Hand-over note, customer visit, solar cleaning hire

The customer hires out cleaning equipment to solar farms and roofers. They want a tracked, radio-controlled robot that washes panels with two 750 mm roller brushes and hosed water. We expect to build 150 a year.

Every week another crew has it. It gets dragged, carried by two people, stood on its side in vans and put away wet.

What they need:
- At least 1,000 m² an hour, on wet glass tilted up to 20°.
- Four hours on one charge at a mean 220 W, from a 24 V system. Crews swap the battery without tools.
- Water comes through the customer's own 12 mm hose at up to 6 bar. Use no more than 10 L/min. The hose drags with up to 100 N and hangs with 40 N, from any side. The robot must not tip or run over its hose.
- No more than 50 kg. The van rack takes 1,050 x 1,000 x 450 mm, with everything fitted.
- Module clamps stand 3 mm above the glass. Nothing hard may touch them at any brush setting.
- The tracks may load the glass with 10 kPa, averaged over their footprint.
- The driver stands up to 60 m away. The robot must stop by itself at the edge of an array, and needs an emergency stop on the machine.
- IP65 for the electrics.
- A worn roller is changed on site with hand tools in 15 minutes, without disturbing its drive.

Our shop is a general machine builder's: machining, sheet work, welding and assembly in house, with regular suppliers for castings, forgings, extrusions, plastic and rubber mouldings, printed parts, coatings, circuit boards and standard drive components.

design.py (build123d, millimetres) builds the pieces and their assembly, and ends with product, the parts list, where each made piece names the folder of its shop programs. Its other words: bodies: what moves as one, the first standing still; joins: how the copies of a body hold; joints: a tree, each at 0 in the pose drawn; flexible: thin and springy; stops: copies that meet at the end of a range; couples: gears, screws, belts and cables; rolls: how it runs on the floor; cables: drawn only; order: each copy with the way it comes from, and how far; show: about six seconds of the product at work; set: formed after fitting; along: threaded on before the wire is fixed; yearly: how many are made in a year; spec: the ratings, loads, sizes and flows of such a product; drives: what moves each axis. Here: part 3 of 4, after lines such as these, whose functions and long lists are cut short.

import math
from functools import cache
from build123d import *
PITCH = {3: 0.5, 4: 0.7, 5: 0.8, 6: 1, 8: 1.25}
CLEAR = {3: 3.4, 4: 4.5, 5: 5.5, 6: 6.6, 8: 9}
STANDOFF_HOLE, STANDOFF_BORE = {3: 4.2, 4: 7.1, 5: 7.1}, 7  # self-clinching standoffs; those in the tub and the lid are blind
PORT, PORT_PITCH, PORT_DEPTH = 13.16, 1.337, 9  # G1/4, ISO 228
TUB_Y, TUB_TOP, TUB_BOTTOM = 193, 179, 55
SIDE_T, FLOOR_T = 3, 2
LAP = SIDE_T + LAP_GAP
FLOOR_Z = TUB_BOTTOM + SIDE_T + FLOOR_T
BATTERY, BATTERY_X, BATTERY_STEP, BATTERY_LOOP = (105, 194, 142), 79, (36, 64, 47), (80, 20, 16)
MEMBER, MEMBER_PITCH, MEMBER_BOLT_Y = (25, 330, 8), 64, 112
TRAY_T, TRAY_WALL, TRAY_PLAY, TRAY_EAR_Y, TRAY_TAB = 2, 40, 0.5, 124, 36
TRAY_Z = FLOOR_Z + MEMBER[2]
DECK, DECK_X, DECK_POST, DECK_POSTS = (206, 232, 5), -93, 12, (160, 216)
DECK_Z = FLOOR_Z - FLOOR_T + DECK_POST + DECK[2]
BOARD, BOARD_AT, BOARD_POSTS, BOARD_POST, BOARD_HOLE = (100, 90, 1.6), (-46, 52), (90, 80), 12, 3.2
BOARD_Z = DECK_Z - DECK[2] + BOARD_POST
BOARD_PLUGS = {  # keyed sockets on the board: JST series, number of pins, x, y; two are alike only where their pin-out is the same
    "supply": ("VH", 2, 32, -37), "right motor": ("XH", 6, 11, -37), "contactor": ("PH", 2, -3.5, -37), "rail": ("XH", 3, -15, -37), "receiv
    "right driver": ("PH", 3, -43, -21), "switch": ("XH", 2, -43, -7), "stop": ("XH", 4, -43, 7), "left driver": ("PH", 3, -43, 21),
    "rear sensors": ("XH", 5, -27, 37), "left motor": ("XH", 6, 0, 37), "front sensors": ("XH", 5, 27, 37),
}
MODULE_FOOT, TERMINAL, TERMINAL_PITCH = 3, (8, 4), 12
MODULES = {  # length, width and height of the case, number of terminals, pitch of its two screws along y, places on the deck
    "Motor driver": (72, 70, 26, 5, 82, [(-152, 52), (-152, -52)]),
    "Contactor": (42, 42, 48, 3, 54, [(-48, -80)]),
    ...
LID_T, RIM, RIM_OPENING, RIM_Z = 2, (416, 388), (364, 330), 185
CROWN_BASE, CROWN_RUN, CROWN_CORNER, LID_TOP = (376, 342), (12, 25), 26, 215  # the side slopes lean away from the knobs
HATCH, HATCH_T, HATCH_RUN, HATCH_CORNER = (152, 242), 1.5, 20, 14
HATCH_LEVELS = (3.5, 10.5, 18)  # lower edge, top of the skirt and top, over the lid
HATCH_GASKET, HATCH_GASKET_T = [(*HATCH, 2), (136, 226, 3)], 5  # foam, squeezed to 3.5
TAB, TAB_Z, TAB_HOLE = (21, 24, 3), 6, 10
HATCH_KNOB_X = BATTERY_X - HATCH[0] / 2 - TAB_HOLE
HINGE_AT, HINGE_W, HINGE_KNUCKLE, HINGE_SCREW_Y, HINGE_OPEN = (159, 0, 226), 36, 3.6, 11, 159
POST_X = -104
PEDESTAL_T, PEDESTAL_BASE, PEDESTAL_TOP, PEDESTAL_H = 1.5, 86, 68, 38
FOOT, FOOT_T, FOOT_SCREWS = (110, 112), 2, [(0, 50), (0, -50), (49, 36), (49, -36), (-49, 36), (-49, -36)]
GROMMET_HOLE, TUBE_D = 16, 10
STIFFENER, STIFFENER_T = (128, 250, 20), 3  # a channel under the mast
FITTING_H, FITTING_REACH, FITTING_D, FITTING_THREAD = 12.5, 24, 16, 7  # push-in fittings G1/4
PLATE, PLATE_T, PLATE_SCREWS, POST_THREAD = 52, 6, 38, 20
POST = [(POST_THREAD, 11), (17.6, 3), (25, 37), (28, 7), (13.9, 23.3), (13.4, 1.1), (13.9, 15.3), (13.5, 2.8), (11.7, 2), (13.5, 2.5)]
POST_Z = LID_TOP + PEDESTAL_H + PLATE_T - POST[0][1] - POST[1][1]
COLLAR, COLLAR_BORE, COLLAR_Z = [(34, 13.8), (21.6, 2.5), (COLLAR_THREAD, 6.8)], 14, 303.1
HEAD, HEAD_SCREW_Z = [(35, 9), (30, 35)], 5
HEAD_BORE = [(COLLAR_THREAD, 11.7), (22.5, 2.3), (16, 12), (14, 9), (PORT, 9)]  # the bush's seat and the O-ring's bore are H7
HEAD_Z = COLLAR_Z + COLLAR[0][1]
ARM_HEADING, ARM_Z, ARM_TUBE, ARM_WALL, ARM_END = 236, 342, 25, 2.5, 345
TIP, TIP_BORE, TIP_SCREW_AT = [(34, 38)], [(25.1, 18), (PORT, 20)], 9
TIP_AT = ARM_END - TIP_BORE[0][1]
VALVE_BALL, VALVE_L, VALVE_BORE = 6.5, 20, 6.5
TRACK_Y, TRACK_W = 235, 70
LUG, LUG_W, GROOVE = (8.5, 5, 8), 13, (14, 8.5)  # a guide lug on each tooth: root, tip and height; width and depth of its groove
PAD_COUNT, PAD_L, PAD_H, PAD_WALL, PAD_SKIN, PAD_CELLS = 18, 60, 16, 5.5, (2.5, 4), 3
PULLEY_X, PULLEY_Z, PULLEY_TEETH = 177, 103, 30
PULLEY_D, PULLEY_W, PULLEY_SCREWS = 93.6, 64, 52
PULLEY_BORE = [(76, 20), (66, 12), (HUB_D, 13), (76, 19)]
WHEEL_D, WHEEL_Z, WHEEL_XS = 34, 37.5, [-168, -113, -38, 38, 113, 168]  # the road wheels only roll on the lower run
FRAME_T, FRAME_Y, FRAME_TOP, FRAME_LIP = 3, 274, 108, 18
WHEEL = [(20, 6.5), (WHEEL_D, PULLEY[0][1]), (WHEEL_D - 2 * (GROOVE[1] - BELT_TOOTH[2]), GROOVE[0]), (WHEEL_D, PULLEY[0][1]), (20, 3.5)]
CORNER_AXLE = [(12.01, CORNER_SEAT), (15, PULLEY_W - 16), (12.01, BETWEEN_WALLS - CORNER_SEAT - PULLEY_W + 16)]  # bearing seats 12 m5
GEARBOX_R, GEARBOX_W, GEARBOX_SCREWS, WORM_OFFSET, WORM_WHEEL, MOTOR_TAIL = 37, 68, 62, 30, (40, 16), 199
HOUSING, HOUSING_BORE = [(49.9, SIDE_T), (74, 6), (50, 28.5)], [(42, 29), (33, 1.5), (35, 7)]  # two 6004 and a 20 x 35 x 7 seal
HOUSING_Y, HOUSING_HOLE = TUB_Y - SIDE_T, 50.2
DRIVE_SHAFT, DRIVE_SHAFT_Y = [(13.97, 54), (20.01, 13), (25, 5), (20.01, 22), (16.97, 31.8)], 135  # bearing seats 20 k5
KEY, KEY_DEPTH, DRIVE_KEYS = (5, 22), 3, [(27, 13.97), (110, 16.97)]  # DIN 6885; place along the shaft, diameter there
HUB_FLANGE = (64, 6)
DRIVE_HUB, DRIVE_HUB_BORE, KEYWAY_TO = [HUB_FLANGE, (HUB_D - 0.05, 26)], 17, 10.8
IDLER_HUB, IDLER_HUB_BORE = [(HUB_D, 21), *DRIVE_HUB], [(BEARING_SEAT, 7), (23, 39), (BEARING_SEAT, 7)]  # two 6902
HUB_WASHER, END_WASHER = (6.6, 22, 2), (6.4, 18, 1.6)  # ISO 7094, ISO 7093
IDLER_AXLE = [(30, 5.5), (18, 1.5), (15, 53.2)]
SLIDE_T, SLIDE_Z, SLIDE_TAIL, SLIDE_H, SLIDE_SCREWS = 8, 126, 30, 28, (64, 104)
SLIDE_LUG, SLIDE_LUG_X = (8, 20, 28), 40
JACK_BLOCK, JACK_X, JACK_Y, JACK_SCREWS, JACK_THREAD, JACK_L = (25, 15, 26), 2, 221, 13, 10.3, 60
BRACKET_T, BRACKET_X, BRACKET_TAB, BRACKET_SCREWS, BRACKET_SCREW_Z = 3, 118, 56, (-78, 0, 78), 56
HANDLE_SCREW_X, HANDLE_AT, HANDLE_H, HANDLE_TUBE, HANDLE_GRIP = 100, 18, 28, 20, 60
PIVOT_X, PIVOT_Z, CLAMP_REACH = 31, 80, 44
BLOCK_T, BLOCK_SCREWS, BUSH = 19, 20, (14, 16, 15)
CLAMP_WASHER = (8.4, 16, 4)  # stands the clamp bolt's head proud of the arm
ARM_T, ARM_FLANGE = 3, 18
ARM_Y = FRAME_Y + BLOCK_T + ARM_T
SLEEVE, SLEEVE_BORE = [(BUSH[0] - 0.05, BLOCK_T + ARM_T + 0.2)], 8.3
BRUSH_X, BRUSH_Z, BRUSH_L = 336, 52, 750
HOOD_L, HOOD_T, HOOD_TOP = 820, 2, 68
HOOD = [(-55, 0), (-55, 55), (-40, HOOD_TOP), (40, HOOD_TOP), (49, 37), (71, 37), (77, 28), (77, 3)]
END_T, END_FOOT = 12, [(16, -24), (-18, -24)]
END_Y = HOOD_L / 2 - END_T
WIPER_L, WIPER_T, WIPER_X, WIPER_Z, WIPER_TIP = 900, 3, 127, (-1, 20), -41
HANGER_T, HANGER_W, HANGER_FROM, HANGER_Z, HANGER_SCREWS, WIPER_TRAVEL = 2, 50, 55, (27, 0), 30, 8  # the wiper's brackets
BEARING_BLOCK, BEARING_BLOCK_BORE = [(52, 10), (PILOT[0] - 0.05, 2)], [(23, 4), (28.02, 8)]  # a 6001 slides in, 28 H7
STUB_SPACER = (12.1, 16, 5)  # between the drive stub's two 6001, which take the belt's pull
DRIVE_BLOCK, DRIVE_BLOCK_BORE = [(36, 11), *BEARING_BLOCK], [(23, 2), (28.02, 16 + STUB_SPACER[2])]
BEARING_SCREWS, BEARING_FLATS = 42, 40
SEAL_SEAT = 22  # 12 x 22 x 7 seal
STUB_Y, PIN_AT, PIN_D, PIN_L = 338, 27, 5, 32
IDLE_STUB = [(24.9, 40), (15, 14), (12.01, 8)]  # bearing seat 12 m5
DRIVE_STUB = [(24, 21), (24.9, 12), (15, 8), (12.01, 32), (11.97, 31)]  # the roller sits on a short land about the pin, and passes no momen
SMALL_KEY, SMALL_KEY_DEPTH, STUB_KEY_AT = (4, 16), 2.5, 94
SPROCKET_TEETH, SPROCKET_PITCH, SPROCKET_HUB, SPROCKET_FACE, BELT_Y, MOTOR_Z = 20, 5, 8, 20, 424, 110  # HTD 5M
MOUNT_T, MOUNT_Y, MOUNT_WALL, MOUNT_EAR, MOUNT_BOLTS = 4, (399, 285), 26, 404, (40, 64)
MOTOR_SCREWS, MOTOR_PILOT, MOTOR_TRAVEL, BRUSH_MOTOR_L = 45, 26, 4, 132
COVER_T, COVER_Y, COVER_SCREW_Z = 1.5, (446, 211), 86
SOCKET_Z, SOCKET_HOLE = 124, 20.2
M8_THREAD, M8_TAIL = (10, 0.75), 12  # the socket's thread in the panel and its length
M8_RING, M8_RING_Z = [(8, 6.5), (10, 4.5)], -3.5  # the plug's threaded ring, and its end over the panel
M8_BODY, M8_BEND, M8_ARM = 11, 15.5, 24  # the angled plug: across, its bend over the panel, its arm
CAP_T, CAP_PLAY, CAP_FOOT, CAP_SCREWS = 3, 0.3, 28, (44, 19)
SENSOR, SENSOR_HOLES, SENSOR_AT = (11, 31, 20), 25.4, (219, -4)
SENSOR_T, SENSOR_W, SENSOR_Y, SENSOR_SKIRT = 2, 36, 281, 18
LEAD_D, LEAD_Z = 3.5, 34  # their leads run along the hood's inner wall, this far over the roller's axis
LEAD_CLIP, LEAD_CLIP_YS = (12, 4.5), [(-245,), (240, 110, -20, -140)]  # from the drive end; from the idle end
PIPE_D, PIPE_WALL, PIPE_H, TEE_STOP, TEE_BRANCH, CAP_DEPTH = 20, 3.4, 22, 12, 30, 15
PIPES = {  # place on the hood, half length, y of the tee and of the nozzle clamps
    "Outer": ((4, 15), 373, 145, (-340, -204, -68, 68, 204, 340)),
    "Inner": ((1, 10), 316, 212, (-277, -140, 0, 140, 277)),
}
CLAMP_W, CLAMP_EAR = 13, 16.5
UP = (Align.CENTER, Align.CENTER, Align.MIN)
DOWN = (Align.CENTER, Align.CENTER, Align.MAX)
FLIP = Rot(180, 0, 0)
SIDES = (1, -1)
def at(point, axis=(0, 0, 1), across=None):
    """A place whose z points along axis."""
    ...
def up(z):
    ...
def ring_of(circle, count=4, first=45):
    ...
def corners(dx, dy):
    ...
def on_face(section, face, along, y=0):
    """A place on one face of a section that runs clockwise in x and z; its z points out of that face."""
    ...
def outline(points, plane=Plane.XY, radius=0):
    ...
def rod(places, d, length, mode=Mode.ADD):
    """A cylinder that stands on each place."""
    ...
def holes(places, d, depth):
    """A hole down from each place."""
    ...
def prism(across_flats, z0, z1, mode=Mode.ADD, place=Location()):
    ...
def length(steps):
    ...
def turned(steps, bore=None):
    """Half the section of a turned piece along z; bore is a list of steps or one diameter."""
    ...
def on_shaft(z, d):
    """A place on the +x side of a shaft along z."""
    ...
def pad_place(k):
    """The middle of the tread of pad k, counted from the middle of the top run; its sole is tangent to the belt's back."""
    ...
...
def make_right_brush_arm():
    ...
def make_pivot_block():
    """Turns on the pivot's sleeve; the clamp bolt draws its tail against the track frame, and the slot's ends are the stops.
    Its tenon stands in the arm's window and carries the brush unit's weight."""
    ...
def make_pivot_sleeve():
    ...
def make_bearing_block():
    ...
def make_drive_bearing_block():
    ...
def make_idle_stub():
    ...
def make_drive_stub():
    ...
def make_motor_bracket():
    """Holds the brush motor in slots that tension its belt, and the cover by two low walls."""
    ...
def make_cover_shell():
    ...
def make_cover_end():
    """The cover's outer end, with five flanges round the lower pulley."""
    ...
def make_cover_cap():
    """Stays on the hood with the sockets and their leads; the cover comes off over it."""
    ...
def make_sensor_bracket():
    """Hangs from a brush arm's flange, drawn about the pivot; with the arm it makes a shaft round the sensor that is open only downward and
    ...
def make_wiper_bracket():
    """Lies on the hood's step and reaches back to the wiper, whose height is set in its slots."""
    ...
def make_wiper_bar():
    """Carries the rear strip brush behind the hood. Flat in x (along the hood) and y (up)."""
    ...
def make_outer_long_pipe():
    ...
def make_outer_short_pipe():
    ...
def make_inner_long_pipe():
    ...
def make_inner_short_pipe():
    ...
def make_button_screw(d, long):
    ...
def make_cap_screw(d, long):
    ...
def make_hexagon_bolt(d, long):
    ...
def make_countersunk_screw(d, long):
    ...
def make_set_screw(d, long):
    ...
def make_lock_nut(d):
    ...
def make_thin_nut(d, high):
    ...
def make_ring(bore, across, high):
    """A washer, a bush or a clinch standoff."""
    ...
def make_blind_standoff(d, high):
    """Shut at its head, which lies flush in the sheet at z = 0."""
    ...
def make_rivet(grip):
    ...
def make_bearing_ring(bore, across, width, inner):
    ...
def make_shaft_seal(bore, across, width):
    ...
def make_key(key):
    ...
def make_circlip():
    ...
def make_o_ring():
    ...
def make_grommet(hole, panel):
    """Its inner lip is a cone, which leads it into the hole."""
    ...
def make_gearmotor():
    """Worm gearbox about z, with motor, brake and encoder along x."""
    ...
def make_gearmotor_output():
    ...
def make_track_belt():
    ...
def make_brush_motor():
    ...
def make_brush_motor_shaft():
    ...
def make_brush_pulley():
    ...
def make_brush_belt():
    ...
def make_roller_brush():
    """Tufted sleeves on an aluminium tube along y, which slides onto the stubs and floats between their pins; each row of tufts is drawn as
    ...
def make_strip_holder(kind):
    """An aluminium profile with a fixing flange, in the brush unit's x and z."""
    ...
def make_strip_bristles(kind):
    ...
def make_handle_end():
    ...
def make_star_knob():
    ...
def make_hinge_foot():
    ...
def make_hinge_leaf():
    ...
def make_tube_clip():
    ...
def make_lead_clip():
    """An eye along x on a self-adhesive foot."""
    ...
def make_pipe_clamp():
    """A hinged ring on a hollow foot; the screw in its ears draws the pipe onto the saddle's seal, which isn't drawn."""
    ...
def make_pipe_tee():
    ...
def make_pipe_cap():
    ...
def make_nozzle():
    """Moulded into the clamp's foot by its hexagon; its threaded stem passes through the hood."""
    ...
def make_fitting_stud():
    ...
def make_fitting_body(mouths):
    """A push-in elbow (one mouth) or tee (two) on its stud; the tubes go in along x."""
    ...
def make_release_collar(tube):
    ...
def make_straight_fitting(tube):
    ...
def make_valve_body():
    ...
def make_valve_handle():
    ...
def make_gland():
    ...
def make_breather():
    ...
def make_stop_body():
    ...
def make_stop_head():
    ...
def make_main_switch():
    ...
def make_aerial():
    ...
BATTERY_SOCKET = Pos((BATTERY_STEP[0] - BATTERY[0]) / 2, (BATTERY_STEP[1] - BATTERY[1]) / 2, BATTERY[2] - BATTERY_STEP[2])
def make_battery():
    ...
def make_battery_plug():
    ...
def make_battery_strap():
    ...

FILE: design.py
def terminals(name):
    long, _, high, count, *_ = MODULES[name]
    return [Pos(long / 2 - 7, (k - (count - 1) / 2) * TERMINAL_PITCH, high) for k in range(count)]


@cache
def make_module(name):
    """A cased unit with two screw feet and a row of terminals on top."""
    long, wide, high, _, pitch, _ = MODULES[name]
    with BuildPart() as module:
        Box(long, wide, high, align=UP)
        fillet(module.edges().filter_by(Axis.Z), 2)
        Box(min(long - 4, 24), pitch + 9, MODULE_FOOT, align=UP)
        holes([Pos(0, s * pitch / 2, MODULE_FOOT) for s in SIDES], CLEAR[4], MODULE_FOOT)
        rod(terminals(name), *TERMINAL)
        if name == "Motor driver":  # cooling fins
            with Locations(*[(-9, y, high) for y in range(-28, 29, 8)]):
                Box(long - 26, 4, 8, align=DOWN, mode=Mode.SUBTRACT)
    return module.part


@cache
def make_edge_sensor():
    with BuildPart() as sensor:
        with Locations((0, 0, -3)):
            Box(*SENSOR, align=(Align.MIN, Align.CENTER, Align.MIN))
        rod([Pos(SENSOR[0] / 2, s * 6, -4) for s in SIDES], 8, 1)
        holes([at((0, s * SENSOR_HOLES / 2, 0), (-1, 0, 0)) for s in SIDES], 3, 8)
    return sensor.part


@cache
def make_socket():
    with BuildPart() as socket:
        revolve(outline([(0, -9), (10, -9), (10, 0), (14, 0), (14, 3), (11, 3), (11, 14), (0, 14)], Plane.XZ))
    return socket.part


@cache
def make_plug():
    with BuildPart() as plug:
        revolve(outline([(11, 4), (13.5, 4), (13.5, 20), (11, 20), (11, 26), (12.5, 27), (12.5, 42), (10, 46), (0, 46), (0, 14.5), (11, 14.5)], Plane.XZ))
        prism(24, 28, 38)
    return plug.part


@cache
def make_plug_boot():
    with BuildPart() as boot:
        revolve(outline([(4.1, 46), (8.5, 46), (8.5, 56), (6.5, 66), (4.1, 66)], Plane.XZ))
    return boot.part


@cache
def make_sensor_socket():
    """Its insert and contacts aren't drawn."""
    with BuildPart() as socket:
        rod([up(-M8_TAIL)], M8_THREAD[0], M8_TAIL)
        rod([up(0)], 13, 3)
        chamfer(socket.edges().sort_by(Axis.Z)[-1], 0.4)
        holes([up(3)], 8, 7)
    return socket.part


@cache
def make_sensor_socket_nut():
    with BuildPart() as nut:
        prism(12, 0, 2.5)
        holes([up(2.5)], M8_THREAD[0], 2.5)
    return nut.part


@cache
def make_sensor_plug_ring():
    with BuildPart() as ring:
        revolve(turned(M8_RING))
    return ring.part


@cache
def make_sensor_plug():
    """Angled; its lead leaves along x."""
    neck = M8_RING_Z + length(M8_RING)
    with BuildPart() as plug:
        rod([up(neck)], M8_BODY, M8_BEND + M8_BODY / 2 - neck)
        fillet(plug.edges().sort_by(Axis.Z)[-1], 1)
        rod([at((0, 0, M8_BEND), (1, 0, 0))], M8_BODY - 2.5, M8_ARM)
    return plug.part


# ---------------------------------------------------------------- where each copy stands: left before right, front before rear


def each(places, *offsets):
    return [place * offset for place in places for offset in offsets]


def both(xs, y, z):
    return [side(s, x, y, z) for s in SIDES for x in xs]


def on_deck(name):
    return [Pos(x, y, DECK_Z) for x, y in MODULES[name][-1]]


def pipe_point(kind, y):
    return (on_face(HOOD, *PIPES[kind][0], y) * up(PIPE_H)).position


def pipe_place(kind, long):
    return at(pipe_point(kind, pipe_span(kind, long)[0]), (0, 1, 0), Plane(on_face(HOOD, *PIPES[kind][0])).z_dir)


HERE = Location()
TURNS = [HERE, Rot(0, 0, 180)]
PACK = Pos(BATTERY_X, 0, TRAY_Z + TRAY_T)
GEARBOX_Y = HOUSING_Y - GEARBOX_W / 2
AXLES = both([-PULLEY_X], 0, PULLEY_Z)
WEB_Y = TRACK_Y + PULLEY_BORE[2][1]
IDLER_HUB_Y = TUB_Y + SLIDE_T + length(IDLER_AXLE[:2])
HUB_ENDS, AXLE_ENDS = each(DRIVES, up(TRACK_Y + DRIVE_HUB[1][1])), each(IDLERS, up(TUB_Y + SLIDE_T + length(IDLER_AXLE)))
JACKS = [Pos(JACK_X, s * JACK_Y, FRAME_TOP) for s in SIDES]
TRACKS = [Pos(0, s * TRACK_Y, 0) for s in SIDES]
CORNER_BEARINGS = each(CORNER_AXES, up(TRACK_Y - PULLEY_W / 2), up(TUB_Y + FRAME_T + length(CORNER_AXLE[:2])))
HANDLE_ENDS = each(each(TURNS, HANDLE_FACE), *TURNS)
UNITS = each(TURNS, Pos(BRUSH_X, 0, BRUSH_Z))
FRAME_BOLTS = [side(s, x, TUB_Y, z) for s in SIDES for x, z in SPACERS]
PIVOTS = each(TURNS, *both([PIVOT_X], FRAME_Y, PIVOT_Z))
CLAMP_SEATS = each(TURNS, *both([PIVOT_X + CLAMP_REACH], FRAME_Y + BLOCK_T, PIVOT_Z))
DRIVE_END, IDLE_END = at((0, 0, 0), (0, -1, 0)), at((0, 0, 0), (0, 1, 0))
DRIVE_ENDS, IDLE_ENDS, ENDS = each(UNITS, DRIVE_END), each(UNITS, IDLE_END), each(UNITS, DRIVE_END, IDLE_END)
SPROCKETS = each(UNITS, at((0, -BELT_Y - SPROCKET_FACE / 2 - SPROCKET_HUB, 0), (0, 1, 0)), at((0, SPROCKET_FACE / 2 + SPROCKET_HUB - BELT_Y, MOTOR_Z), (0, -1, 0)))
SOCKETS = each(UNITS, at((0, -COVER_Y[1], SOCKET_Z), (0, 1, 0)))
M8_SOCKETS = each(UNITS, *M8_FIXINGS)
SENSORS = each(TURNS, *both([PIVOT_X + SENSOR_AT[0]], SENSOR_Y, PIVOT_Z + SENSOR_AT[1]))
WIPER_BOLTS = each(UNITS[1:], *WIPER_SCREWS)
TEES = each(UNITS, *[Pos(pipe_point(kind, PIPES[kind][2])) for kind in PIPES])
CLAMPS = each(UNITS, *NOZZLES)
LEAD_CLIPS = [[on_face(HOOD, 0, LEAD_Z, y) * Rot(0, 0, 90) for y in ys] for ys in LEAD_CLIP_YS]
MAST = Pos(POST_X, 0, 0)
BOOM = MAST * Rot(0, 0, ARM_HEADING) * up(ARM_Z)
TIP_PLACE = BOOM * at((TIP_AT, 0, 0), (1, 0, 0))
VALVE_PLACE = BOOM * Pos(TIP_AT + length(TIP), 0, 0)
INLET_PLACE = VALVE_PLACE * at((VALVE_L, 0, 0), (1, 0, 0))
ELBOWS = [*each(TEES[::2], up(TEE_BRANCH + 1) * Rot(0, 0, 100)), BOOM * up(HEAD_Z + length(HEAD) - ARM_Z)]
BRANCHES = [*each(TEES[1::2], up(TEE_BRANCH + 1)), MAST * up(POST_Z) * Rot(0, 0, 90) * FLIP]
MOUTHS = [at((s * (FITTING_REACH - 2), 0, FITTING_H), (s, 0, 0)) for s in SIDES]

PLACES = {
    # tub
    "Tub floor": [HERE],
    "Left tub side": [HERE],
    "Right tub side": [HERE],
    "Tub rivet": [p for s in SIDES for p in END_RIVETS[s]],
    "Bottom rivet": [p for s in SIDES for p in BOTTOM_RIVETS[s]],
    "Side standoff": [up(TUB_TOP - SIDE_T) * p for p in LID_KNOBS],
    "End standoff": [up(TUB_TOP - FLOOR_T) * p for p in LID_SCREWS],
    "Deck standoff": [up(FLOOR_Z - FLOOR_T) * p for p in DECK_SCREWS],
    "Gland": GLANDS,
    "Stop button": [STOP],
    "Stop button head": [STOP],
    "Aerial": [AERIAL],
    "Gland nut": [p * up(-FLOOR_T) * FLIP for p in (*GLANDS, STOP, AERIAL)],
    "Breather": [BREATHER],
    "Small gland nut": [BREATHER * up(-FLOOR_T) * FLIP],
    "Main switch": [SWITCH],
    "Switch nut": [SWITCH * up(-FLOOR_T) * FLIP],
    "Bonding screw": [EARTH],
    "Bonding nut": [EARTH * up(-FLOOR_T) * FLIP],
    # battery and electrics
    "Cross member": [Pos(BATTERY_X + s * MEMBER_PITCH / 2, 0, FLOOR_Z) for s in SIDES],
    "Battery tray": [Pos(BATTERY_X, 0, TRAY_Z)],
    "Tray screw": [up(FLOOR_Z - FLOOR_T) * p * FLIP for p in MEMBER_BOLTS],
    "Tray nut": [up(TRAY_Z + TRAY_T) * p for p in MEMBER_BOLTS],
    "Battery": [PACK],
    "Battery plug": [PACK * BATTERY_SOCKET],
    "Battery strap": [Pos(BATTERY_X, 0, TRAY_Z)],
    "Deck": [Pos(DECK_X, 0, DECK_Z - DECK[2])],
    "Deck screw": [up(DECK_Z) * p for p in DECK_SCREWS],
    "Board standoff": [up(DECK_Z - DECK[2]) * p for p in BOARD_SCREWS],
    "Control board": [Pos(*BOARD_AT, BOARD_Z)],
    "Board screw": [up(BOARD_Z + BOARD[2]) * p for p in BOARD_SCREWS],
    "Motor driver": on_deck("Motor driver"),
    "Contactor": on_deck("Contactor"),
    "Fuse holder": on_deck("Fuse holder"),
    "Branch fuses": on_deck("Branch fuses"),
    "Minus block": on_deck("Minus block"),
    "Radio receiver": on_deck("Radio receiver"),
    "Module screw": [up(DECK_Z + MODULE_FOOT) * p for p in MODULE_SCREWS],
    # track drives
    "Gearmotor": [at((-PULLEY_X, s * GEARBOX_Y, PULLEY_Z), (0, -1, 0)) for s in SIDES],
    "Gearmotor output": each(DRIVES, up(GEARBOX_Y)),
    "Drive housing": each(AXLES, up(HOUSING_Y)),
    "Housing screw": each(AXLES, *[up(TUB_Y + HOUSING[1][1]) * p for p in ring_of(GEARBOX_SCREWS)]),
    "Drive shaft": each(DRIVES, up(DRIVE_SHAFT_Y)),
    "Drive bearing inner": each(DRIVES, up(HOUSING_Y), up(HOUSING_Y + HOUSING_BORE[0][1] - 12)),
    "Drive bearing outer": each(DRIVES, up(HOUSING_Y), up(HOUSING_Y + HOUSING_BORE[0][1] - 12)),
    "Drive seal": each(DRIVES, up(HOUSING_Y + length(HOUSING_BORE[:2]))),
    "Drive key": each(DRIVES, *[up(DRIVE_SHAFT_Y) * on_shaft(z, d) * up(-KEY_DEPTH) for z, d in DRIVE_KEYS]),
    "Drive hub": each(DRIVES, up(TRACK_Y - HUB_FLANGE[1])),
    "Track pulley": each(DRIVES + IDLERS, up(TRACK_Y - PULLEY_W / 2)),
    "Pulley washer": each(DRIVES + IDLERS, *[up(WEB_Y) * p for p in ring_of(PULLEY_SCREWS)]),
    "Pulley screw": each(DRIVES + IDLERS, *[up(WEB_Y + 1) * p for p in ring_of(PULLEY_SCREWS)]),
    "Hub washer": HUB_ENDS,
    "Hub screw": each(HUB_ENDS, up(HUB_WASHER[2])),
    "End washer": AXLE_ENDS,
    "End screw": each(AXLE_ENDS, up(END_WASHER[2])),
    # idlers
    "Left idler slide": [side(1, PULLEY_X, TUB_Y, PULLEY_Z)],
    "Right idler slide": [side(-1, PULLEY_X, TUB_Y, PULLEY_Z)],
    "Idler axle": each(IDLERS, up(TUB_Y + SLIDE_T)),
    "Idler screw": each(IDLERS, up(TUB_Y) * FLIP),
    "Idler hub": each(IDLERS, up(IDLER_HUB_Y)),
    "Idler bearing inner": each(IDLERS, up(IDLER_HUB_Y), up(IDLER_HUB_Y + length(IDLER_HUB_BORE[:2]))),
    "Idler bearing outer": each(IDLERS, up(IDLER_HUB_Y), up(IDLER_HUB_Y + length(IDLER_HUB_BORE[:2]))),
    "Slide washer": both(SLIDE_SCREWS, TUB_Y + SLIDE_T, SLIDE_Z),
    "Slide bolt": both(SLIDE_SCREWS, TUB_Y + SLIDE_T + 1.6, SLIDE_Z),
    "Slide lug": both([SLIDE_LUG_X], TUB_Y + SLIDE_T, SLIDE_Z),
    "Nut bar": both([sum(SLIDE_SCREWS) / 2], TUB_Y - SIDE_T, SLIDE_Z),
    "Jack block": JACKS,
    "Jack block screw": each(JACKS, *[p * up(-FRAME_T) * FLIP for p in JACK_FIXINGS]),
    "Jack screw": [at((SLIDE_LUG_X - SLIDE_LUG[0] / 2 - JACK_L, s * JACK_Y, SLIDE_Z), (-1, 0, 0)) for s in SIDES],
    "Jack nut": [at((JACK_X - JACK_BLOCK[0] / 2, s * JACK_Y, SLIDE_Z), (-1, 0, 0)) for s in SIDES],
    # track frames, tracks and handles
    "Left track frame": [HERE],
    "Right track frame": [HERE],
    "Frame spacer": each(FRAME_BOLTS, up(FRAME_T)),
    "Frame screw": each(FRAME_BOLTS, up(-SIDE_T) * FLIP),
    "Wheel axle": both(WHEEL_XS, TUB_Y + FRAME_T, WHEEL_Z),
    "Road wheel": both(WHEEL_XS, TRACK_Y - length(WHEEL[:2]) - GROOVE[0] / 2, WHEEL_Z),
    "Corner axle": each(CORNER_AXES, up(TUB_Y + FRAME_T)),
    "Corner wheel": each(CORNER_AXES, up(TRACK_Y - PULLEY_W / 2)),
    "Corner bearing inner": CORNER_BEARINGS,
    "Corner bearing outer": CORNER_BEARINGS,
    "Axle screw": [side(s, x, FRAME_Y, z) for s in SIDES for x, z in AXLE_HOLES],
    "Axle nut": [side(s, x, TUB_Y, z) * FLIP for s in SIDES for x, z in AXLE_HOLES],
    "Track belt": TRACKS,
    "Pad": each(TRACKS, *[pad_place(k) for k in range(PAD_COUNT)]),
    "Handle bracket": TURNS,
    "Bracket bolt": both(BRACKET_SCREWS, FRAME_Y + BRACKET_T, BRACKET_SCREW_Z),
    "Bracket nut": each(both(BRACKET_SCREWS, FRAME_Y - FRAME_T, BRACKET_SCREW_Z), FLIP),
    "Handle end": HANDLE_ENDS,
    "Handle tube": each(TURNS, HANDLE_FACE * at((-HANDLE_GRIP - 16, 0, HANDLE_H), (1, 0, 0))),
    "Handle screw": each(HANDLE_ENDS, Pos(HANDLE_SCREW_X, 0, 7)),
    "Handle nut": each(HANDLE_ENDS, Pos(HANDLE_SCREW_X, 0, -BRACKET_T) * FLIP),
    # brush arms
    "Hood": UNITS,
    "Left brush arm": each(TURNS, Pos(PIVOT_X, ARM_Y, PIVOT_Z)),
    "Right brush arm": each(TURNS, Pos(PIVOT_X, -ARM_Y, PIVOT_Z)),
    "Hood rib": each(UNITS, *[Pos(0, s * (ARM_Y - ARM_T / 2), 0) for s in SIDES]),
    "Pivot block": PIVOTS,
    "Pivot bush": each(PIVOTS, up((BLOCK_T - BUSH[2]) / 2)),
    "Block screw": each(PIVOTS, *[up(BLOCK_T + ARM_T) * p for p in corners(BLOCK_SCREWS, BLOCK_SCREWS)]),
    "Pivot sleeve": PIVOTS,
    "Pivot washer": each(PIVOTS, up(length(SLEEVE))),
    "Pivot bolt": each(PIVOTS, up(length(SLEEVE) + 1.6)),
    "Clamp washer": CLAMP_SEATS,
    "Clamp bolt": each(CLAMP_SEATS, up(CLAMP_WASHER[2])),
    # brush rollers
    "Drive end plate": each(UNITS, Pos(0, -END_Y - END_T / 2, 0)),
    "Idle end plate": each(UNITS, Pos(0, END_Y + END_T / 2, 0)),
    "Hood screw": each(UNITS, *[Pos(0, s * (END_Y + END_T / 2), 0) * p for s in SIDES for p in END_SCREWS]),
    "Roller brush": UNITS,
    "Drive stub": each(DRIVE_ENDS, up(STUB_Y)),
    "Idle stub": each(IDLE_ENDS, up(STUB_Y)),
    "Roller pin": each(ENDS, on_shaft(STUB_Y + PIN_AT, -PIN_L)),
    "Bearing block": each(IDLE_ENDS, up(END_Y - BEARING_BLOCK[0][1])),
    "Drive bearing block": each(DRIVE_ENDS, up(END_Y - length(DRIVE_BLOCK[:2]))),
    "Stub bearing inner": each(DRIVE_ENDS, up(STUB_Y + length(DRIVE_STUB[:3]))),
    "Stub bearing outer": each(DRIVE_ENDS, up(STUB_Y + length(DRIVE_STUB[:3]))),
    "Stub spacer": each(DRIVE_ENDS, up(STUB_Y + length(IDLE_STUB[:2]) - STUB_SPACER[2])),
    "Brush bearing inner": each(ENDS, up(STUB_Y + length(IDLE_STUB[:2]))),
    "Brush bearing outer": each(ENDS, up(STUB_Y + length(IDLE_STUB[:2]))),
    "Bearing screw": each(ENDS, *[up(HOOD_L / 2) * p for p in ring_of(BEARING_SCREWS, 2, 0)]),
    "Plug screw": each(IDLE_ENDS, up(HOOD_L / 2)),
    "Brush seal": each(DRIVE_ENDS, up(HOOD_L / 2) * FLIP),
    # brush drives
    "Motor bracket": UNITS,
    "Mount screw": each(UNITS, *[p * up(MOUNT_T) for p in MOUNT_FIXINGS]),
    "Mount nut": each(UNITS, *[p * up(-HOOD_T) * FLIP for p in MOUNT_FIXINGS]),
    "Brush motor": each(UNITS, MOTOR),
    "Brush motor shaft": each(UNITS, MOTOR),
    "Motor screw": each(UNITS, *[MOTOR * up(MOUNT_T) * p for p in ring_of(MOTOR_SCREWS, 4, 0)]),
    "Brush key": each(UNITS, *[p * up(-SMALL_KEY_DEPTH) for p in (DRIVE_END * on_shaft(STUB_Y + STUB_KEY_AT, DRIVE_STUB[-1][0]), MOTOR * on_shaft(19, 12))]),
    "Brush pulley": SPROCKETS,
    "Pulley set screw": each(SPROCKETS, on_shaft(SPROCKET_HUB / 2, 25)),
    "Brush belt": each(UNITS, Pos(0, -BELT_Y, 0)),
    "Cover shell": UNITS,
    "Cover end": UNITS,
    "Cover cap": UNITS,
    "Cap screw": each(UNITS, *[p * up(CAP_T) for p in CAP_FIXINGS]),
    "Cap nut": each(UNITS, *[p * up(-HOOD_T) * FLIP for p in CAP_FIXINGS]),
    "Cover screw": each(UNITS, *COVER_SCREWS),
    "Brush socket": SOCKETS,
    "Socket nut": each(SOCKETS, up(-CAP_T) * FLIP),
    "Brush plug": SOCKETS,
    "Plug boot": SOCKETS,
    "Sensor socket": M8_SOCKETS,
    "Sensor socket nut": each(M8_SOCKETS, up(-CAP_T) * FLIP),
    "Sensor plug ring": each(M8_SOCKETS, up(M8_RING_Z)),
    "Sensor plug": M8_SOCKETS,
    # edge sensors and strip brushes
    "Sensor bracket": each(TURNS, *[Pos(PIVOT_X, s * (SENSOR_Y - SENSOR_T / 2), PIVOT_Z) for s in SIDES]),
    "Edge sensor": each(TURNS, *[Pos(PIVOT_X + SENSOR_AT[0], s * SENSOR_Y, PIVOT_Z + SENSOR_AT[1]) * Rot(0, 0, s * 90) for s in SIDES]),
    "Sensor screw": each(SENSORS, *[Pos(s * SENSOR_HOLES / 2, 0, -SENSOR_T) * FLIP for s in SIDES]),
    "Front strip holder": UNITS,
    "Front strip bristles": UNITS,
    "Curtain holder": UNITS,
    "Curtain bristles": UNITS,
    "Curtain screw": each(UNITS, *CURTAIN_SCREWS),
    "Wiper bracket": each(UNITS[1:], *HANGERS),
    "Wiper bracket rivet": each(each(UNITS[1:], *HANGERS), *[p * up(HANGER_T) for p in HANGER_FIXINGS]),
    "Hood rivet": each(each(UNITS[:1], *HANGERS), *HANGER_FIXINGS),  # they close the holes where the other hood carries the wiper
    "Wiper bar": [UNITS[1] * at((WIPER_X, 0, 0), (1, 0, 0))],
    "Rear strip holder": UNITS[1:],
    "Rear strip bristles": UNITS[1:],
    "Strip screw": each(UNITS, *STRIP_FIXINGS),
    "Wiper rivet": each(UNITS[1:], *WIPER_FIXINGS),
    "Wiper screw": each(WIPER_BOLTS, up(WIPER_T + 2)),
    "Wiper washer": each(WIPER_BOLTS, up(-HANGER_T) * FLIP),
    "Wiper nut": each(WIPER_BOLTS, up(-HANGER_T - 0.8) * FLIP),
    # spray pipes: at each hood the outer, then the inner
    "Outer long pipe": each(UNITS, pipe_place("Outer", True)),
    "Outer short pipe": each(UNITS, pipe_place("Outer", False)),
    "Inner long pipe": each(UNITS, pipe_place("Inner", True)),
    "Inner short pipe": each(UNITS, pipe_place("Inner", False)),
    "Pipe tee": TEES,
    "Tee insert": each(TEES, up(TEE_BRANCH - 12)),
    "Pipe cap": each(UNITS, *[at(pipe_point(kind, s * PIPES[kind][1]), (0, s, 0)) for kind in PIPES for s in SIDES]),
    "Pipe clamp": CLAMPS,
    "Nozzle": CLAMPS,
    "Nozzle nut": each(CLAMPS, up(-HOOD_T) * FLIP * Rot(0, 0, 30)),
    "Clamp screw": each(CLAMPS, Pos(CLAMP_EAR, 0, PIPE_H + 5)),
    "Lead clip": each(UNITS, *sum(LEAD_CLIPS, [])),
    "Elbow stud": ELBOWS,
    "Elbow body": ELBOWS,
    "Elbow collar": each(ELBOWS, MOUTHS[0]),
    "Branch stud": BRANCHES,
    "Branch body": BRANCHES,
    "Branch collar": each(BRANCHES, *MOUTHS),
    # lid and hatch
    "Lid gasket": [up(TUB_TOP - 1)],
    "Lid rim": [up(RIM_Z)],
    "Lid crown": [up(RIM_Z + LID_T)],
    "Lid stiffener": [MAST * up(LID_TOP - LID_T)],
    "Lid knob": [up(RIM_Z + LID_T) * p for p in LID_KNOBS],
    "Lid screw": [up(RIM_Z + LID_T) * p for p in LID_SCREWS],
    "Tube clip": [up(RIM_Z + LID_T) * p for p in CLIP_FEET],
    "Clip screw": [up(RIM_Z) * p * FLIP for p in CLIP_FEET],
    "Hatch coaming": each([HATCH_PLACE * up(-LID_T)], *TURNS),
    "Hatch gasket": [HATCH_PLACE * up(HATCH_LEVELS[0] - HATCH_GASKET_T)],
    "Hatch": [HATCH_PLACE],
    "Hatch flange": [HATCH_PLACE * up(HATCH_LEVELS[0])],
    "Hatch tab": [HATCH_PLACE * Pos(-HATCH[0] / 2, 0, TAB_Z)],
    "Hatch standoff": [Pos(HATCH_KNOB_X, 0, LID_TOP - LID_T)],
    "Hatch knob": [Pos(HATCH_KNOB_X, 0, LID_TOP + TAB_Z + TAB[2])],
    "Hinge foot": [Pos(HINGE_AT)],
    "Hinge leaf": [Pos(HINGE_AT)],
    "Hinge screw": [*each(FOOT_HINGE_SCREWS, up(-LID_T) * FLIP), *each(LEAF_SCREWS, up(-HATCH_T) * FLIP)],
    # pedestal and hose arm
    "Pedestal foot": [MAST * up(LID_TOP)],
    "Pedestal": [MAST * up(LID_TOP)],
    "Pedestal screw": [MAST * Pos(x, y, LID_TOP + FOOT_T) for x, y in FOOT_SCREWS],
    "Pedestal nut": [MAST * Pos(x, y, LID_TOP - LID_T - STIFFENER_T) * FLIP for x, y in FOOT_SCREWS],
    "Pedestal grommet": [MAST * up(LID_TOP) * p for p in GROMMETS],
    "Post plate": [MAST * up(LID_TOP + PEDESTAL_H)],
    "Plate screw": [MAST * up(LID_TOP + PEDESTAL_H - PEDESTAL_T) * p * FLIP for p in corners(PLATE_SCREWS, PLATE_SCREWS)],
    "Post": [MAST * up(POST_Z)],
    "Post nut": [MAST * up(LID_TOP + PEDESTAL_H - PEDESTAL_T) * FLIP],
    "Collar": [MAST * up(COLLAR_Z)],
    "Post circlip": [MAST * up(POST_Z + length(POST[:5]) + 0.05)],
    "Post O-ring": [MAST * up(POST_Z + length(POST[:8]) + 1)],
    "Head": [MAST * up(HEAD_Z) * Rot(0, 0, 90)],
    "Head bush": [MAST * up(HEAD_Z + length(HEAD_BORE[:2]))],
    "Arm tube": [BOOM],
    "Arm tip": [TIP_PLACE],

    "Collar screw": [MAST * up(HEAD_Z) * Rot(0, 0, 90) * HEAD_SCREW * up(-0.5)],
    "Tip screw": [TIP_PLACE * on_shaft(TIP_SCREW_AT, TIP[0][0])],
    "Arm fitting": [TIP_PLACE * up(TIP_BORE[0][1]) * FLIP],
    "Valve body": [VALVE_PLACE],
    "Valve handle": [VALVE_PLACE * Pos(VALVE_BALL, 0, 0)],
    "Inlet fitting": [INLET_PLACE],
    "Inlet collar": [INLET_PLACE * up(17)],
}

if __name__ == "__main__":
    assembly = Compound(children=[
        *[place * make_tub_floor() for place in PLACES["Tub floor"]],  # Tub floor
        *[place * make_left_tub_side() for place in PLACES["Left tub side"]],  # Left tub side
        *[place * make_right_tub_side() for place in PLACES["Right tub side"]],  # Right tub side
        *[place * make_rivet(LAP + FLOOR_T) for place in PLACES["Tub rivet"]],  # Tub rivet
        *[place * make_rivet(SIDE_T + FLOOR_T) for place in PLACES["Bottom rivet"]],  # Bottom rivet
        *[place * make_blind_standoff(5, 9) for place in PLACES["Side standoff"]],  # Side standoff
        *[place * make_blind_standoff(5, 8) for place in PLACES["End standoff"]],  # End standoff
        *[place * make_blind_standoff(4, DECK_POST) for place in PLACES["Deck standoff"]],  # Deck standoff
        *[place * make_gland() for place in PLACES["Gland"]],  # Gland
        *[place * make_stop_body() for place in PLACES["Stop button"]],  # Stop button
        *[place * make_stop_head() for place in PLACES["Stop button head"]],  # Stop button head
        *[place * make_aerial() for place in PLACES["Aerial"]],  # Aerial
        *[place * make_thin_nut(16, 5) for place in PLACES["Gland nut"]],  # Gland nut
        *[place * make_breather() for place in PLACES["Breather"]],  # Breather
        *[place * make_thin_nut(12, 5) for place in PLACES["Small gland nut"]],  # Small gland nut
        *[place * make_main_switch() for place in PLACES["Main switch"]],  # Main switch
        *[place * make_thin_nut(20, 4) for place in PLACES["Switch nut"]],  # Switch nut
        *[place * make_button_screw(4, 10) for place in PLACES["Bonding screw"]],  # Bonding screw
        *[place * make_lock_nut(4) for place in PLACES["Bonding nut"]],  # Bonding nut
        *[place * make_cross_member() for place in PLACES["Cross member"]],  # Cross member
        *[place * make_battery_tray() for place in PLACES["Battery tray"]],  # Battery tray
        *[place * make_button_screw(5, 20) for place in PLACES["Tray screw"]],  # Tray screw
        *[place * make_lock_nut(5) for place in PLACES["Tray nut"]],  # Tray nut
        *[place * make_battery() for place in PLACES["Battery"]],  # Battery
        *[place * make_battery_plug() for place in PLACES["Battery plug"]],  # Battery plug
        *[place * make_battery_strap() for place in PLACES["Battery strap"]],  # Battery strap
        *[place * make_deck() for place in PLACES["Deck"]],  # Deck
        *[place * make_button_screw(4, 10) for place in PLACES["Deck screw"]],  # Deck screw
        *[place * make_ring(3, STANDOFF_HOLE[3], BOARD_POST) for place in PLACES["Board standoff"]],  # Board standoff
        *[place * make_control_board() for place in PLACES["Control board"]],  # Control board
        *[place * make_button_screw(3, 8) for place in PLACES["Board screw"]],  # Board screw
        *[place * make_module("Motor driver") for place in PLACES["Motor driver"]],  # Motor driver
        *[place * make_module("Contactor") for place in PLACES["Contactor"]],  # Contactor
        *[place * make_module("Fuse holder") for place in PLACES["Fuse holder"]],  # Fuse holder
        *[place * make_module("Branch fuses") for place in PLACES["Branch fuses"]],  # Branch fuses
        *[place * make_module("Minus block") for place in PLACES["Minus block"]],  # Minus block
        *[place * make_module("Radio receiver") for place in PLACES["Radio receiver"]],  # Radio receiver
        *[place * make_button_screw(4, 8) for place in PLACES["Module screw"]],  # Module screw
        *[place * make_gearmotor() for place in PLACES["Gearmotor"]],  # Gearmotor
        *[place * make_gearmotor_output() for place in PLACES["Gearmotor output"]],  # Gearmotor output
        *[place * make_drive_housing() for place in PLACES["Drive housing"]],  # Drive housing
        *[place * make_button_screw(6, 20) for place in PLACES["Housing screw"]],  # Housing screw
        *[place * make_drive_shaft() for place in PLACES["Drive shaft"]],  # Drive shaft
        *[place * make_bearing_ring(20, 42, 12, True) for place in PLACES["Drive bearing inner"]],  # Drive bearing inner
        *[place * make_bearing_ring(20, 42, 12, False) for place in PLACES["Drive bearing outer"]],  # Drive bearing outer
        *[place * make_shaft_seal(20, 35, 7) for place in PLACES["Drive seal"]],  # Drive seal
        *[place * make_key(KEY) for place in PLACES["Drive key"]],  # Drive key
        *[place * make_drive_hub() for place in PLACES["Drive hub"]],  # Drive hub
        *[place * make_track_pulley() for place in PLACES["Track pulley"]],  # Track pulley
        *[place * make_ring(5.3, 10, 1) for place in PLACES["Pulley washer"]],  # Pulley washer
        *[place * make_button_screw(5, 20) for place in PLACES["Pulley screw"]],  # Pulley screw
        *[place * make_ring(*HUB_WASHER) for place in PLACES["Hub washer"]],  # Hub washer
        *[place * make_button_screw(6, 12) for place in PLACES["Hub screw"]],  # Hub screw
        *[place * make_ring(*END_WASHER) for place in PLACES["End washer"]],  # End washer
        *[place * make_button_screw(6, 12) for place in PLACES["End screw"]],  # End screw
        *[place * make_left_idler_slide() for place in PLACES["Left idler slide"]],  # Left idler slide
        *[place * make_right_idler_slide() for place in PLACES["Right idler slide"]],  # Right idler slide
        *[place * make_idler_axle() for place in PLACES["Idler axle"]],  # Idler axle
        *[place * make_countersunk_screw(8, 20) for place in PLACES["Idler screw"]],  # Idler screw
        *[place * make_idler_hub() for place in PLACES["Idler hub"]],  # Idler hub
        *[place * make_bearing_ring(15, 28, 7, True) for place in PLACES["Idler bearing inner"]],  # Idler bearing inner
        *[place * make_bearing_ring(15, 28, 7, False) for place in PLACES["Idler bearing outer"]],  # Idler bearing outer
        *[place * make_ring(6.4, 12, 1.6) for place in PLACES["Slide washer"]],  # Slide washer
        *[place * make_hexagon_bolt(6, 25) for place in PLACES["Slide bolt"]],  # Slide bolt
        *[place * make_slide_lug() for place in PLACES["Slide lug"]],  # Slide lug
        *[place * make_nut_bar() for place in PLACES["Nut bar"]],  # Nut bar
        *[place * make_jack_block() for place in PLACES["Jack block"]],  # Jack block
        *[place * make_button_screw(5, 12) for place in PLACES["Jack block screw"]],  # Jack block screw
        *[place * make_hexagon_bolt(6, JACK_L) for place in PLACES["Jack screw"]],  # Jack screw
        *[place * make_thin_nut(6, 3) for place in PLACES["Jack nut"]],  # Jack nut
        *[place * make_left_track_frame() for place in PLACES["Left track frame"]],  # Left track frame
        *[place * make_right_track_frame() for place in PLACES["Right track frame"]],  # Right track frame
        *[place * make_frame_spacer() for place in PLACES["Frame spacer"]],  # Frame spacer
        *[place * make_button_screw(8, 20) for place in PLACES["Frame screw"]],  # Frame screw
        *[place * make_wheel_axle() for place in PLACES["Wheel axle"]],  # Wheel axle
        *[place * make_road_wheel() for place in PLACES["Road wheel"]],  # Road wheel
        *[place * make_corner_axle() for place in PLACES["Corner axle"]],  # Corner axle
        *[place * make_corner_wheel() for place in PLACES["Corner wheel"]],  # Corner wheel
        *[place * make_bearing_ring(12, 28, 8, True) for place in PLACES["Corner bearing inner"]],  # Corner bearing inner
        *[place * make_bearing_ring(12, 28, 8, False) for place in PLACES["Corner bearing outer"]],  # Corner bearing outer
        *[place * make_hexagon_bolt(6, 90) for place in PLACES["Axle screw"]],  # Axle screw
        *[place * make_lock_nut(6) for place in PLACES["Axle nut"]],  # Axle nut
        *[place * make_track_belt() for place in PLACES["Track belt"]],  # Track belt
        *[place * make_pad() for place in PLACES["Pad"]],  # Pad
        *[place * make_handle_bracket() for place in PLACES["Handle bracket"]],  # Handle bracket
        *[place * make_hexagon_bolt(6, 16) for place in PLACES["Bracket bolt"]],  # Bracket bolt
        *[place * make_lock_nut(6) for place in PLACES["Bracket nut"]],  # Bracket nut
        *[place * make_handle_end() for place in PLACES["Handle end"]],  # Handle end
        *[place * make_ring(HANDLE_TUBE - 4, HANDLE_TUBE, 2 * HANDLE_GRIP + 32) for place in PLACES["Handle tube"]],  # Handle tube
        *[place * make_button_screw(6, 20) for place in PLACES["Handle screw"]],  # Handle screw
        *[place * make_lock_nut(6) for place in PLACES["Handle nut"]],  # Handle nut
        *[place * make_hood() for place in PLACES["Hood"]],  # Hood
        *[place * make_left_brush_arm() for place in PLACES["Left brush arm"]],  # Left brush arm
        *[place * make_right_brush_arm() for place in PLACES["Right brush arm"]],  # Right brush arm
        *[place * make_hood_rib() for place in PLACES["Hood rib"]],  # Hood rib
        *[place * make_pivot_block() for place in PLACES["Pivot block"]],  # Pivot block
        *[place * make_ring(*BUSH) for place in PLACES["Pivot bush"]],  # Pivot bush
        *[place * make_button_screw(4, 12) for place in PLACES["Block screw"]],  # Block screw
        *[place * make_pivot_sleeve() for place in PLACES["Pivot sleeve"]],  # Pivot sleeve
        *[place * make_ring(8.4, 16, 1.6) for place in PLACES["Pivot washer"]],  # Pivot washer
        *[place * make_hexagon_bolt(8, 45) for place in PLACES["Pivot bolt"]],  # Pivot bolt
        *[place * make_ring(*CLAMP_WASHER) for place in PLACES["Clamp washer"]],  # Clamp washer
        *[place * make_hexagon_bolt(8, 40) for place in PLACES["Clamp bolt"]],  # Clamp bolt
        *[place * make_drive_end_plate() for place in PLACES["Drive end plate"]],  # Drive end plate
        *[place * make_idle_end_plate() for place in PLACES["Idle end plate"]],  # Idle end plate
        *[place * make_button_screw(4, 8) for place in PLACES["Hood screw"]],  # Hood screw
        *[place * make_roller_brush() for place in PLACES["Roller brush"]],  # Roller brush
        *[place * make_drive_stub() for place in PLACES["Drive stub"]],  # Drive stub
        *[place * make_idle_stub() for place in PLACES["Idle stub"]],  # Idle stub
        *[place * make_ring(3, PIN_D, PIN_L) for place in PLACES["Roller pin"]],  # Roller pin
        *[place * make_bearing_block() for place in PLACES["Bearing block"]],  # Bearing block
        *[place * make_drive_bearing_block() for place in PLACES["Drive bearing block"]],  # Drive bearing block
        *[place * make_bearing_ring(12, 28, 8, True) for place in PLACES["Stub bearing inner"]],  # Stub bearing inner
        *[place * make_bearing_ring(12, 28, 8, False) for place in PLACES["Stub bearing outer"]],  # Stub bearing outer
        *[place * make_ring(*STUB_SPACER) for place in PLACES["Stub spacer"]],  # Stub spacer
        *[place * make_bearing_ring(12, 28, 8, True) for place in PLACES["Brush bearing inner"]],  # Brush bearing inner
        *[place * make_bearing_ring(12, 28, 8, False) for place in PLACES["Brush bearing outer"]],  # Brush bearing outer
        *[place * make_button_screw(5, 20) for place in PLACES["Bearing screw"]],  # Bearing screw
        *[place * make_button_screw(5, 8) for place in PLACES["Plug screw"]],  # Plug screw
        *[place * make_shaft_seal(12, SEAL_SEAT, 7) for place in PLACES["Brush seal"]],  # Brush seal
        *[place * make_motor_bracket() for place in PLACES["Motor bracket"]],  # Motor bracket
        *[place * make_button_screw(5, 16) for place in PLACES["Mount screw"]],  # Mount screw
        *[place * make_lock_nut(5) for place in PLACES["Mount nut"]],  # Mount nut
        *[place * make_brush_motor() for place in PLACES["Brush motor"]],  # Brush motor
        *[place * make_brush_motor_shaft() for place in PLACES["Brush motor shaft"]],  # Brush motor shaft
        *[place * make_button_screw(5, 10) for place in PLACES["Motor screw"]],  # Motor screw
        *[place * make_key(SMALL_KEY) for place in PLACES["Brush key"]],  # Brush key
        *[place * make_brush_pulley() for place in PLACES["Brush pulley"]],  # Brush pulley
        *[place * make_set_screw(4, 5) for place in PLACES["Pulley set screw"]],  # Pulley set screw
        *[place * make_brush_belt() for place in PLACES["Brush belt"]],  # Brush belt
        *[place * make_cover_shell() for place in PLACES["Cover shell"]],  # Cover shell
        *[place * make_cover_end() for place in PLACES["Cover end"]],  # Cover end
        *[place * make_cover_cap() for place in PLACES["Cover cap"]],  # Cover cap
        *[place * make_button_screw(5, 16) for place in PLACES["Cap screw"]],  # Cap screw
        *[place * make_lock_nut(5) for place in PLACES["Cap nut"]],  # Cap nut
        *[place * make_button_screw(4, 6) for place in PLACES["Cover screw"]],  # Cover screw
        *[place * make_socket() for place in PLACES["Brush socket"]],  # Brush socket
        *[place * make_thin_nut(20, 4) for place in PLACES["Socket nut"]],  # Socket nut
        *[place * make_plug() for place in PLACES["Brush plug"]],  # Brush plug
        *[place * make_plug_boot() for place in PLACES["Plug boot"]],  # Plug boot
        *[place * make_sensor_socket() for place in PLACES["Sensor socket"]],  # Sensor socket
        *[place * make_sensor_socket_nut() for place in PLACES["Sensor socket nut"]],  # Sensor socket nut
        *[place * make_sensor_plug_ring() for place in PLACES["Sensor plug ring"]],  # Sensor plug ring
        *[place * make_sensor_plug() for place in PLACES["Sensor plug"]],  # Sensor plug
        *[place * make_sensor_bracket() for place in PLACES["Sensor bracket"]],  # Sensor bracket
        *[place * make_edge_sensor() for place in PLACES["Edge sensor"]],  # Edge sensor
        *[place * make_button_screw(3, 8) for place in PLACES["Sensor screw"]],  # Sensor screw
        *[place * make_strip_holder("front") for place in PLACES["Front strip holder"]],  # Front strip holder
        *[place * make_strip_bristles("front") for place in PLACES["Front strip bristles"]],  # Front strip bristles
        *[place * make_strip_holder("curtain") for place in PLACES["Curtain holder"]],  # Curtain holder
        *[place * make_strip_bristles("curtain") for place in PLACES["Curtain bristles"]],  # Curtain bristles
        *[place * make_button_screw(4, 6) for place in PLACES["Curtain screw"]],  # Curtain screw
        *[place * make_wiper_bracket() for place in PLACES["Wiper bracket"]],  # Wiper bracket
        *[place * make_rivet(HOOD_T + HANGER_T) for place in PLACES["Wiper bracket rivet"]],  # Wiper bracket rivet
        *[place * make_rivet(HOOD_T) for place in PLACES["Hood rivet"]],  # Hood rivet
        *[place * make_wiper_bar() for place in PLACES["Wiper bar"]],  # Wiper bar
        *[place * make_strip_holder("rear") for place in PLACES["Rear strip holder"]],  # Rear strip holder
        *[place * make_strip_bristles("rear") for place in PLACES["Rear strip bristles"]],  # Rear strip bristles
        *[place * make_button_screw(4, 6) for place in PLACES["Strip screw"]],  # Strip screw
        *[place * make_rivet(5) for place in PLACES["Wiper rivet"]],  # Wiper rivet
        *[place * make_button_screw(4, 16) for place in PLACES["Wiper screw"]],  # Wiper screw
        *[place * make_ring(4.3, 9, 0.8) for place in PLACES["Wiper washer"]],  # Wiper washer
        *[place * make_lock_nut(4) for place in PLACES["Wiper nut"]],  # Wiper nut
        *[place * make_outer_long_pipe() for place in PLACES["Outer long pipe"]],  # Outer long pipe
        *[place * make_outer_short_pipe() for place in PLACES["Outer short pipe"]],  # Outer short pipe
        *[place * make_inner_long_pipe() for place in PLACES["Inner long pipe"]],  # Inner long pipe
        *[place * make_inner_short_pipe() for place in PLACES["Inner short pipe"]],  # Inner short pipe
        *[place * make_pipe_tee() for place in PLACES["Pipe tee"]],  # Pipe tee
        *[place * make_ring(PORT, 24, 13) for place in PLACES["Tee insert"]],  # Tee insert
        *[place * make_pipe_cap() for place in PLACES["Pipe cap"]],  # Pipe cap
        *[place * make_pipe_clamp() for place in PLACES["Pipe clamp"]],  # Pipe clamp
        *[place * make_nozzle() for place in PLACES["Nozzle"]],  # Nozzle
        *[place * make_lock_nut(6) for place in PLACES["Nozzle nut"]],  # Nozzle nut
        *[place * make_button_screw(4, 12) for place in PLACES["Clamp screw"]],  # Clamp screw
        *[place * make_lead_clip() for place in PLACES["Lead clip"]],  # Lead clip
        *[place * make_fitting_stud() for place in PLACES["Elbow stud"]],  # Elbow stud
        *[place * make_fitting_body(1) for place in PLACES["Elbow body"]],  # Elbow body
        *[place * make_release_collar(TUBE_D) for place in PLACES["Elbow collar"]],  # Elbow collar
        *[place * make_fitting_stud() for place in PLACES["Branch stud"]],  # Branch stud
        *[place * make_fitting_body(2) for place in PLACES["Branch body"]],  # Branch body
        *[place * make_release_collar(TUBE_D) for place in PLACES["Branch collar"]],  # Branch collar
        *[place * make_lid_gasket() for place in PLACES["Lid gasket"]],  # Lid gasket
        *[place * make_lid_rim() for place in PLACES["Lid rim"]],  # Lid rim
        *[place * make_lid_crown() for place in PLACES["Lid crown"]],  # Lid crown
        *[place * make_lid_stiffener() for place in PLACES["Lid stiffener"]],  # Lid stiffener
        *[place * make_star_knob() for place in PLACES["Lid knob"]],  # Lid knob
        *[place * make_button_screw(5, 8) for place in PLACES["Lid screw"]],  # Lid screw
        *[place * make_tube_clip() for place in PLACES["Tube clip"]],  # Tube clip
        *[place * make_button_screw(4, 10) for place in PLACES["Clip screw"]],  # Clip screw
        *[place * make_hatch_coaming() for place in PLACES["Hatch coaming"]],  # Hatch coaming
        *[place * make_hatch_gasket() for place in PLACES["Hatch gasket"]],  # Hatch gasket
        *[place * make_hatch() for place in PLACES["Hatch"]],  # Hatch
        *[place * make_hatch_flange() for place in PLACES["Hatch flange"]],  # Hatch flange
        *[place * make_hatch_tab() for place in PLACES["Hatch tab"]],  # Hatch tab
        *[place * make_blind_standoff(5, 8) for place in PLACES["Hatch standoff"]],  # Hatch standoff
        *[place * make_star_knob() for place in PLACES["Hatch knob"]],  # Hatch knob
        *[place * make_hinge_foot() for place in PLACES["Hinge foot"]],  # Hinge foot
        *[place * make_hinge_leaf() for place in PLACES["Hinge leaf"]],  # Hinge leaf
        *[place * make_button_screw(4, 6) for place in PLACES["Hinge screw"]],  # Hinge screw
        *[place * make_pedestal_foot() for place in PLACES["Pedestal foot"]],  # Pedestal foot
        *[place * make_pedestal() for place in PLACES["Pedestal"]],  # Pedestal
        *[place * make_cap_screw(4, 16) for place in PLACES["Pedestal screw"]],  # Pedestal screw
        *[place * make_lock_nut(4) for place in PLACES["Pedestal nut"]],  # Pedestal nut
        *[place * make_grommet(GROMMET_HOLE, PEDESTAL_T) for place in PLACES["Pedestal grommet"]],  # Pedestal grommet
        *[place * make_post_plate() for place in PLACES["Post plate"]],  # Post plate
        *[place * make_button_screw(4, 8) for place in PLACES["Plate screw"]],  # Plate screw
        *[place * make_post() for place in PLACES["Post"]],  # Post
        *[place * make_thin_nut(20, 4) for place in PLACES["Post nut"]],  # Post nut
        *[place * make_collar() for place in PLACES["Collar"]],  # Collar
        *[place * make_circlip() for place in PLACES["Post circlip"]],  # Post circlip
        *[place * make_o_ring() for place in PLACES["Post O-ring"]],  # Post O-ring
        *[place * make_head() for place in PLACES["Head"]],  # Head
        *[place * make_ring(14, 16, 12) for place in PLACES["Head bush"]],  # Head bush
        *[place * make_arm_tube() for place in PLACES["Arm tube"]],  # Arm tube
        *[place * make_arm_tip() for place in PLACES["Arm tip"]],  # Arm tip
        *[place * make_set_screw(4, 5) for place in PLACES["Collar screw"]],  # Collar screw
        *[place * make_set_screw(4, 6) for place in PLACES["Tip screw"]],  # Tip screw
        *[place * make_straight_fitting(TUBE_D) for place in PLACES["Arm fitting"]],  # Arm fitting
        *[place * make_valve_body() for place in PLACES["Valve body"]],  # Valve body
        *[place * make_valve_handle() for place in PLACES["Valve handle"]],  # Valve handle
        *[place * make_straight_fitting(12) for place in PLACES["Inlet fitting"]],  # Inlet fitting
        *[place * make_release_collar(12) for place in PLACES["Inlet collar"]],  # Inlet collar
    ])


# ---------------------------------------------------------------- the product


def made(folder, material, finish, *threads):
    return {"folder": folder, "material": material, "finish": finish} | ({"threads": list(threads)} if threads else {})


def standard(name):
    return {"bought": name} | ({} if name.startswith("ORING") else {"finish": "stainless steel", "material": "stainless steel 304"})


def locked(name):
    """A screw whose thread carries a nylon patch, where it turns or shakes."""
    return standard(f"{name} with locking patch")


def bought(name, material, finish, grams, *threads):
    return {"bought": name, "material": material, "finish": finish, "grams": grams} | ({"threads": list(threads)} if threads else {})


def blind_standoff(d, high):
    return bought(f"self-clinching standoff M{d} x {high}, blind, stainless", "stainless steel", "stainless steel", round(0.2 * high, 1), female(d, high, high - STANDOFF_BORE))


def point(place, *offset):
    return [round(v, 3) for v in (place * Pos(*offset)).position]


def heading(place, *way):
    return [round(v, 5) for v in ((place * Pos(*(way or (0, 0, 1)))).position - place.position).normalized()]


def male(d, z0, z1, pitch=None, place=HERE):
    return {"male": True, "d": d, "pitch": pitch or PITCH[d], "from": point(place, 0, 0, z0), "to": point(place, 0, 0, z1)}


def female(*sizes, **more):
    return male(*sizes, **more) | {"male": False}


def of(names, k=0, shares=1):
    """The copies of one or more pieces, or the k-th of their equal shares."""
    return [f"{name}-{n + 1}" for name in names.split(", ") for size in [len(PLACES[name]) // shares] for n in range(k * size, (k + 1) * size)]


def half(names, k):
    return of(names, k, 2)


def join(copies, others, how):
    """Each copy to the other piece whose share it lies in."""
    return [[copy, others[n * len(others) // len(copies)], how] for n, copy in enumerate(copies)]


def put(copies, way, travel):
    return [{"put": copies, "from": list(way), "travel": travel}]


def drive_in(copies, travel=30, way=(0, 0, 1)):
    """Steps that bring each copy in along its own axis."""
    ways = {}
    for copy in copies:
        name, number = copy.rsplit("-", 1)
        ways.setdefault(tuple(heading(PLACES[name][int(number) - 1], *way)), []).append(copy)
    return [step for axis, some in ways.items() for step in put(some, axis, travel)]


def group(name, first, *steps):
    return [{"group": name, "steps": [{"put": first}, *sum(steps, [])]}]


def spot(place, way=None, body="chassis"):
    """A point of a cable, and its direction there in the place's own axes."""
    place = Pos(place) if isinstance(place, tuple) else place
    return [body, point(place, 0, 0, 0), *([heading(place, *way)] if way else [])]


def cable(d, finish, *points):
    """Plain x, y, z are points on the chassis."""
    return {"d": d, "finish": finish, "through": [spot(p) if isinstance(p, tuple) else p for p in points]}


def terminal(name, n, way, k=0):
    return spot(on_deck(name)[k] * terminals(name)[n] * up(TERMINAL[1]), way)


def arch(start, end):
    """A half circle from one upright terminal to another."""
    a, b = Vector(start[1]), Vector(end[1])
    middle, half_span = Vector((a.X + b.X) / 2, (a.Y + b.Y) / 2, max(a.Z, b.Z) + 4), Vector((a.X - b.X) / 2, (a.Y - b.Y) / 2, 0)
    return start, *[spot(at(middle, half_span.cross(Vector(Z)), half_span) * Rot(0, 0, turn) * Pos(half_span.length, 0, 0), Y) for turn in range(0, 181, 45)], end


def on_board(name):
    """A lead comes straight down into its plug."""
    place = Pos(*BOARD_AT, BOARD_Z + BOARD[2]) * Pos(*BOARD_PLUGS[name][2:], 0)
    return spot(place * up(16), UNDER), spot(place, UNDER)


SHEET, BAR, STAINLESS, PLATE_STEEL = "aluminium 5052-H32", "aluminium 6061-T6", "stainless steel 303", "stainless steel 304"
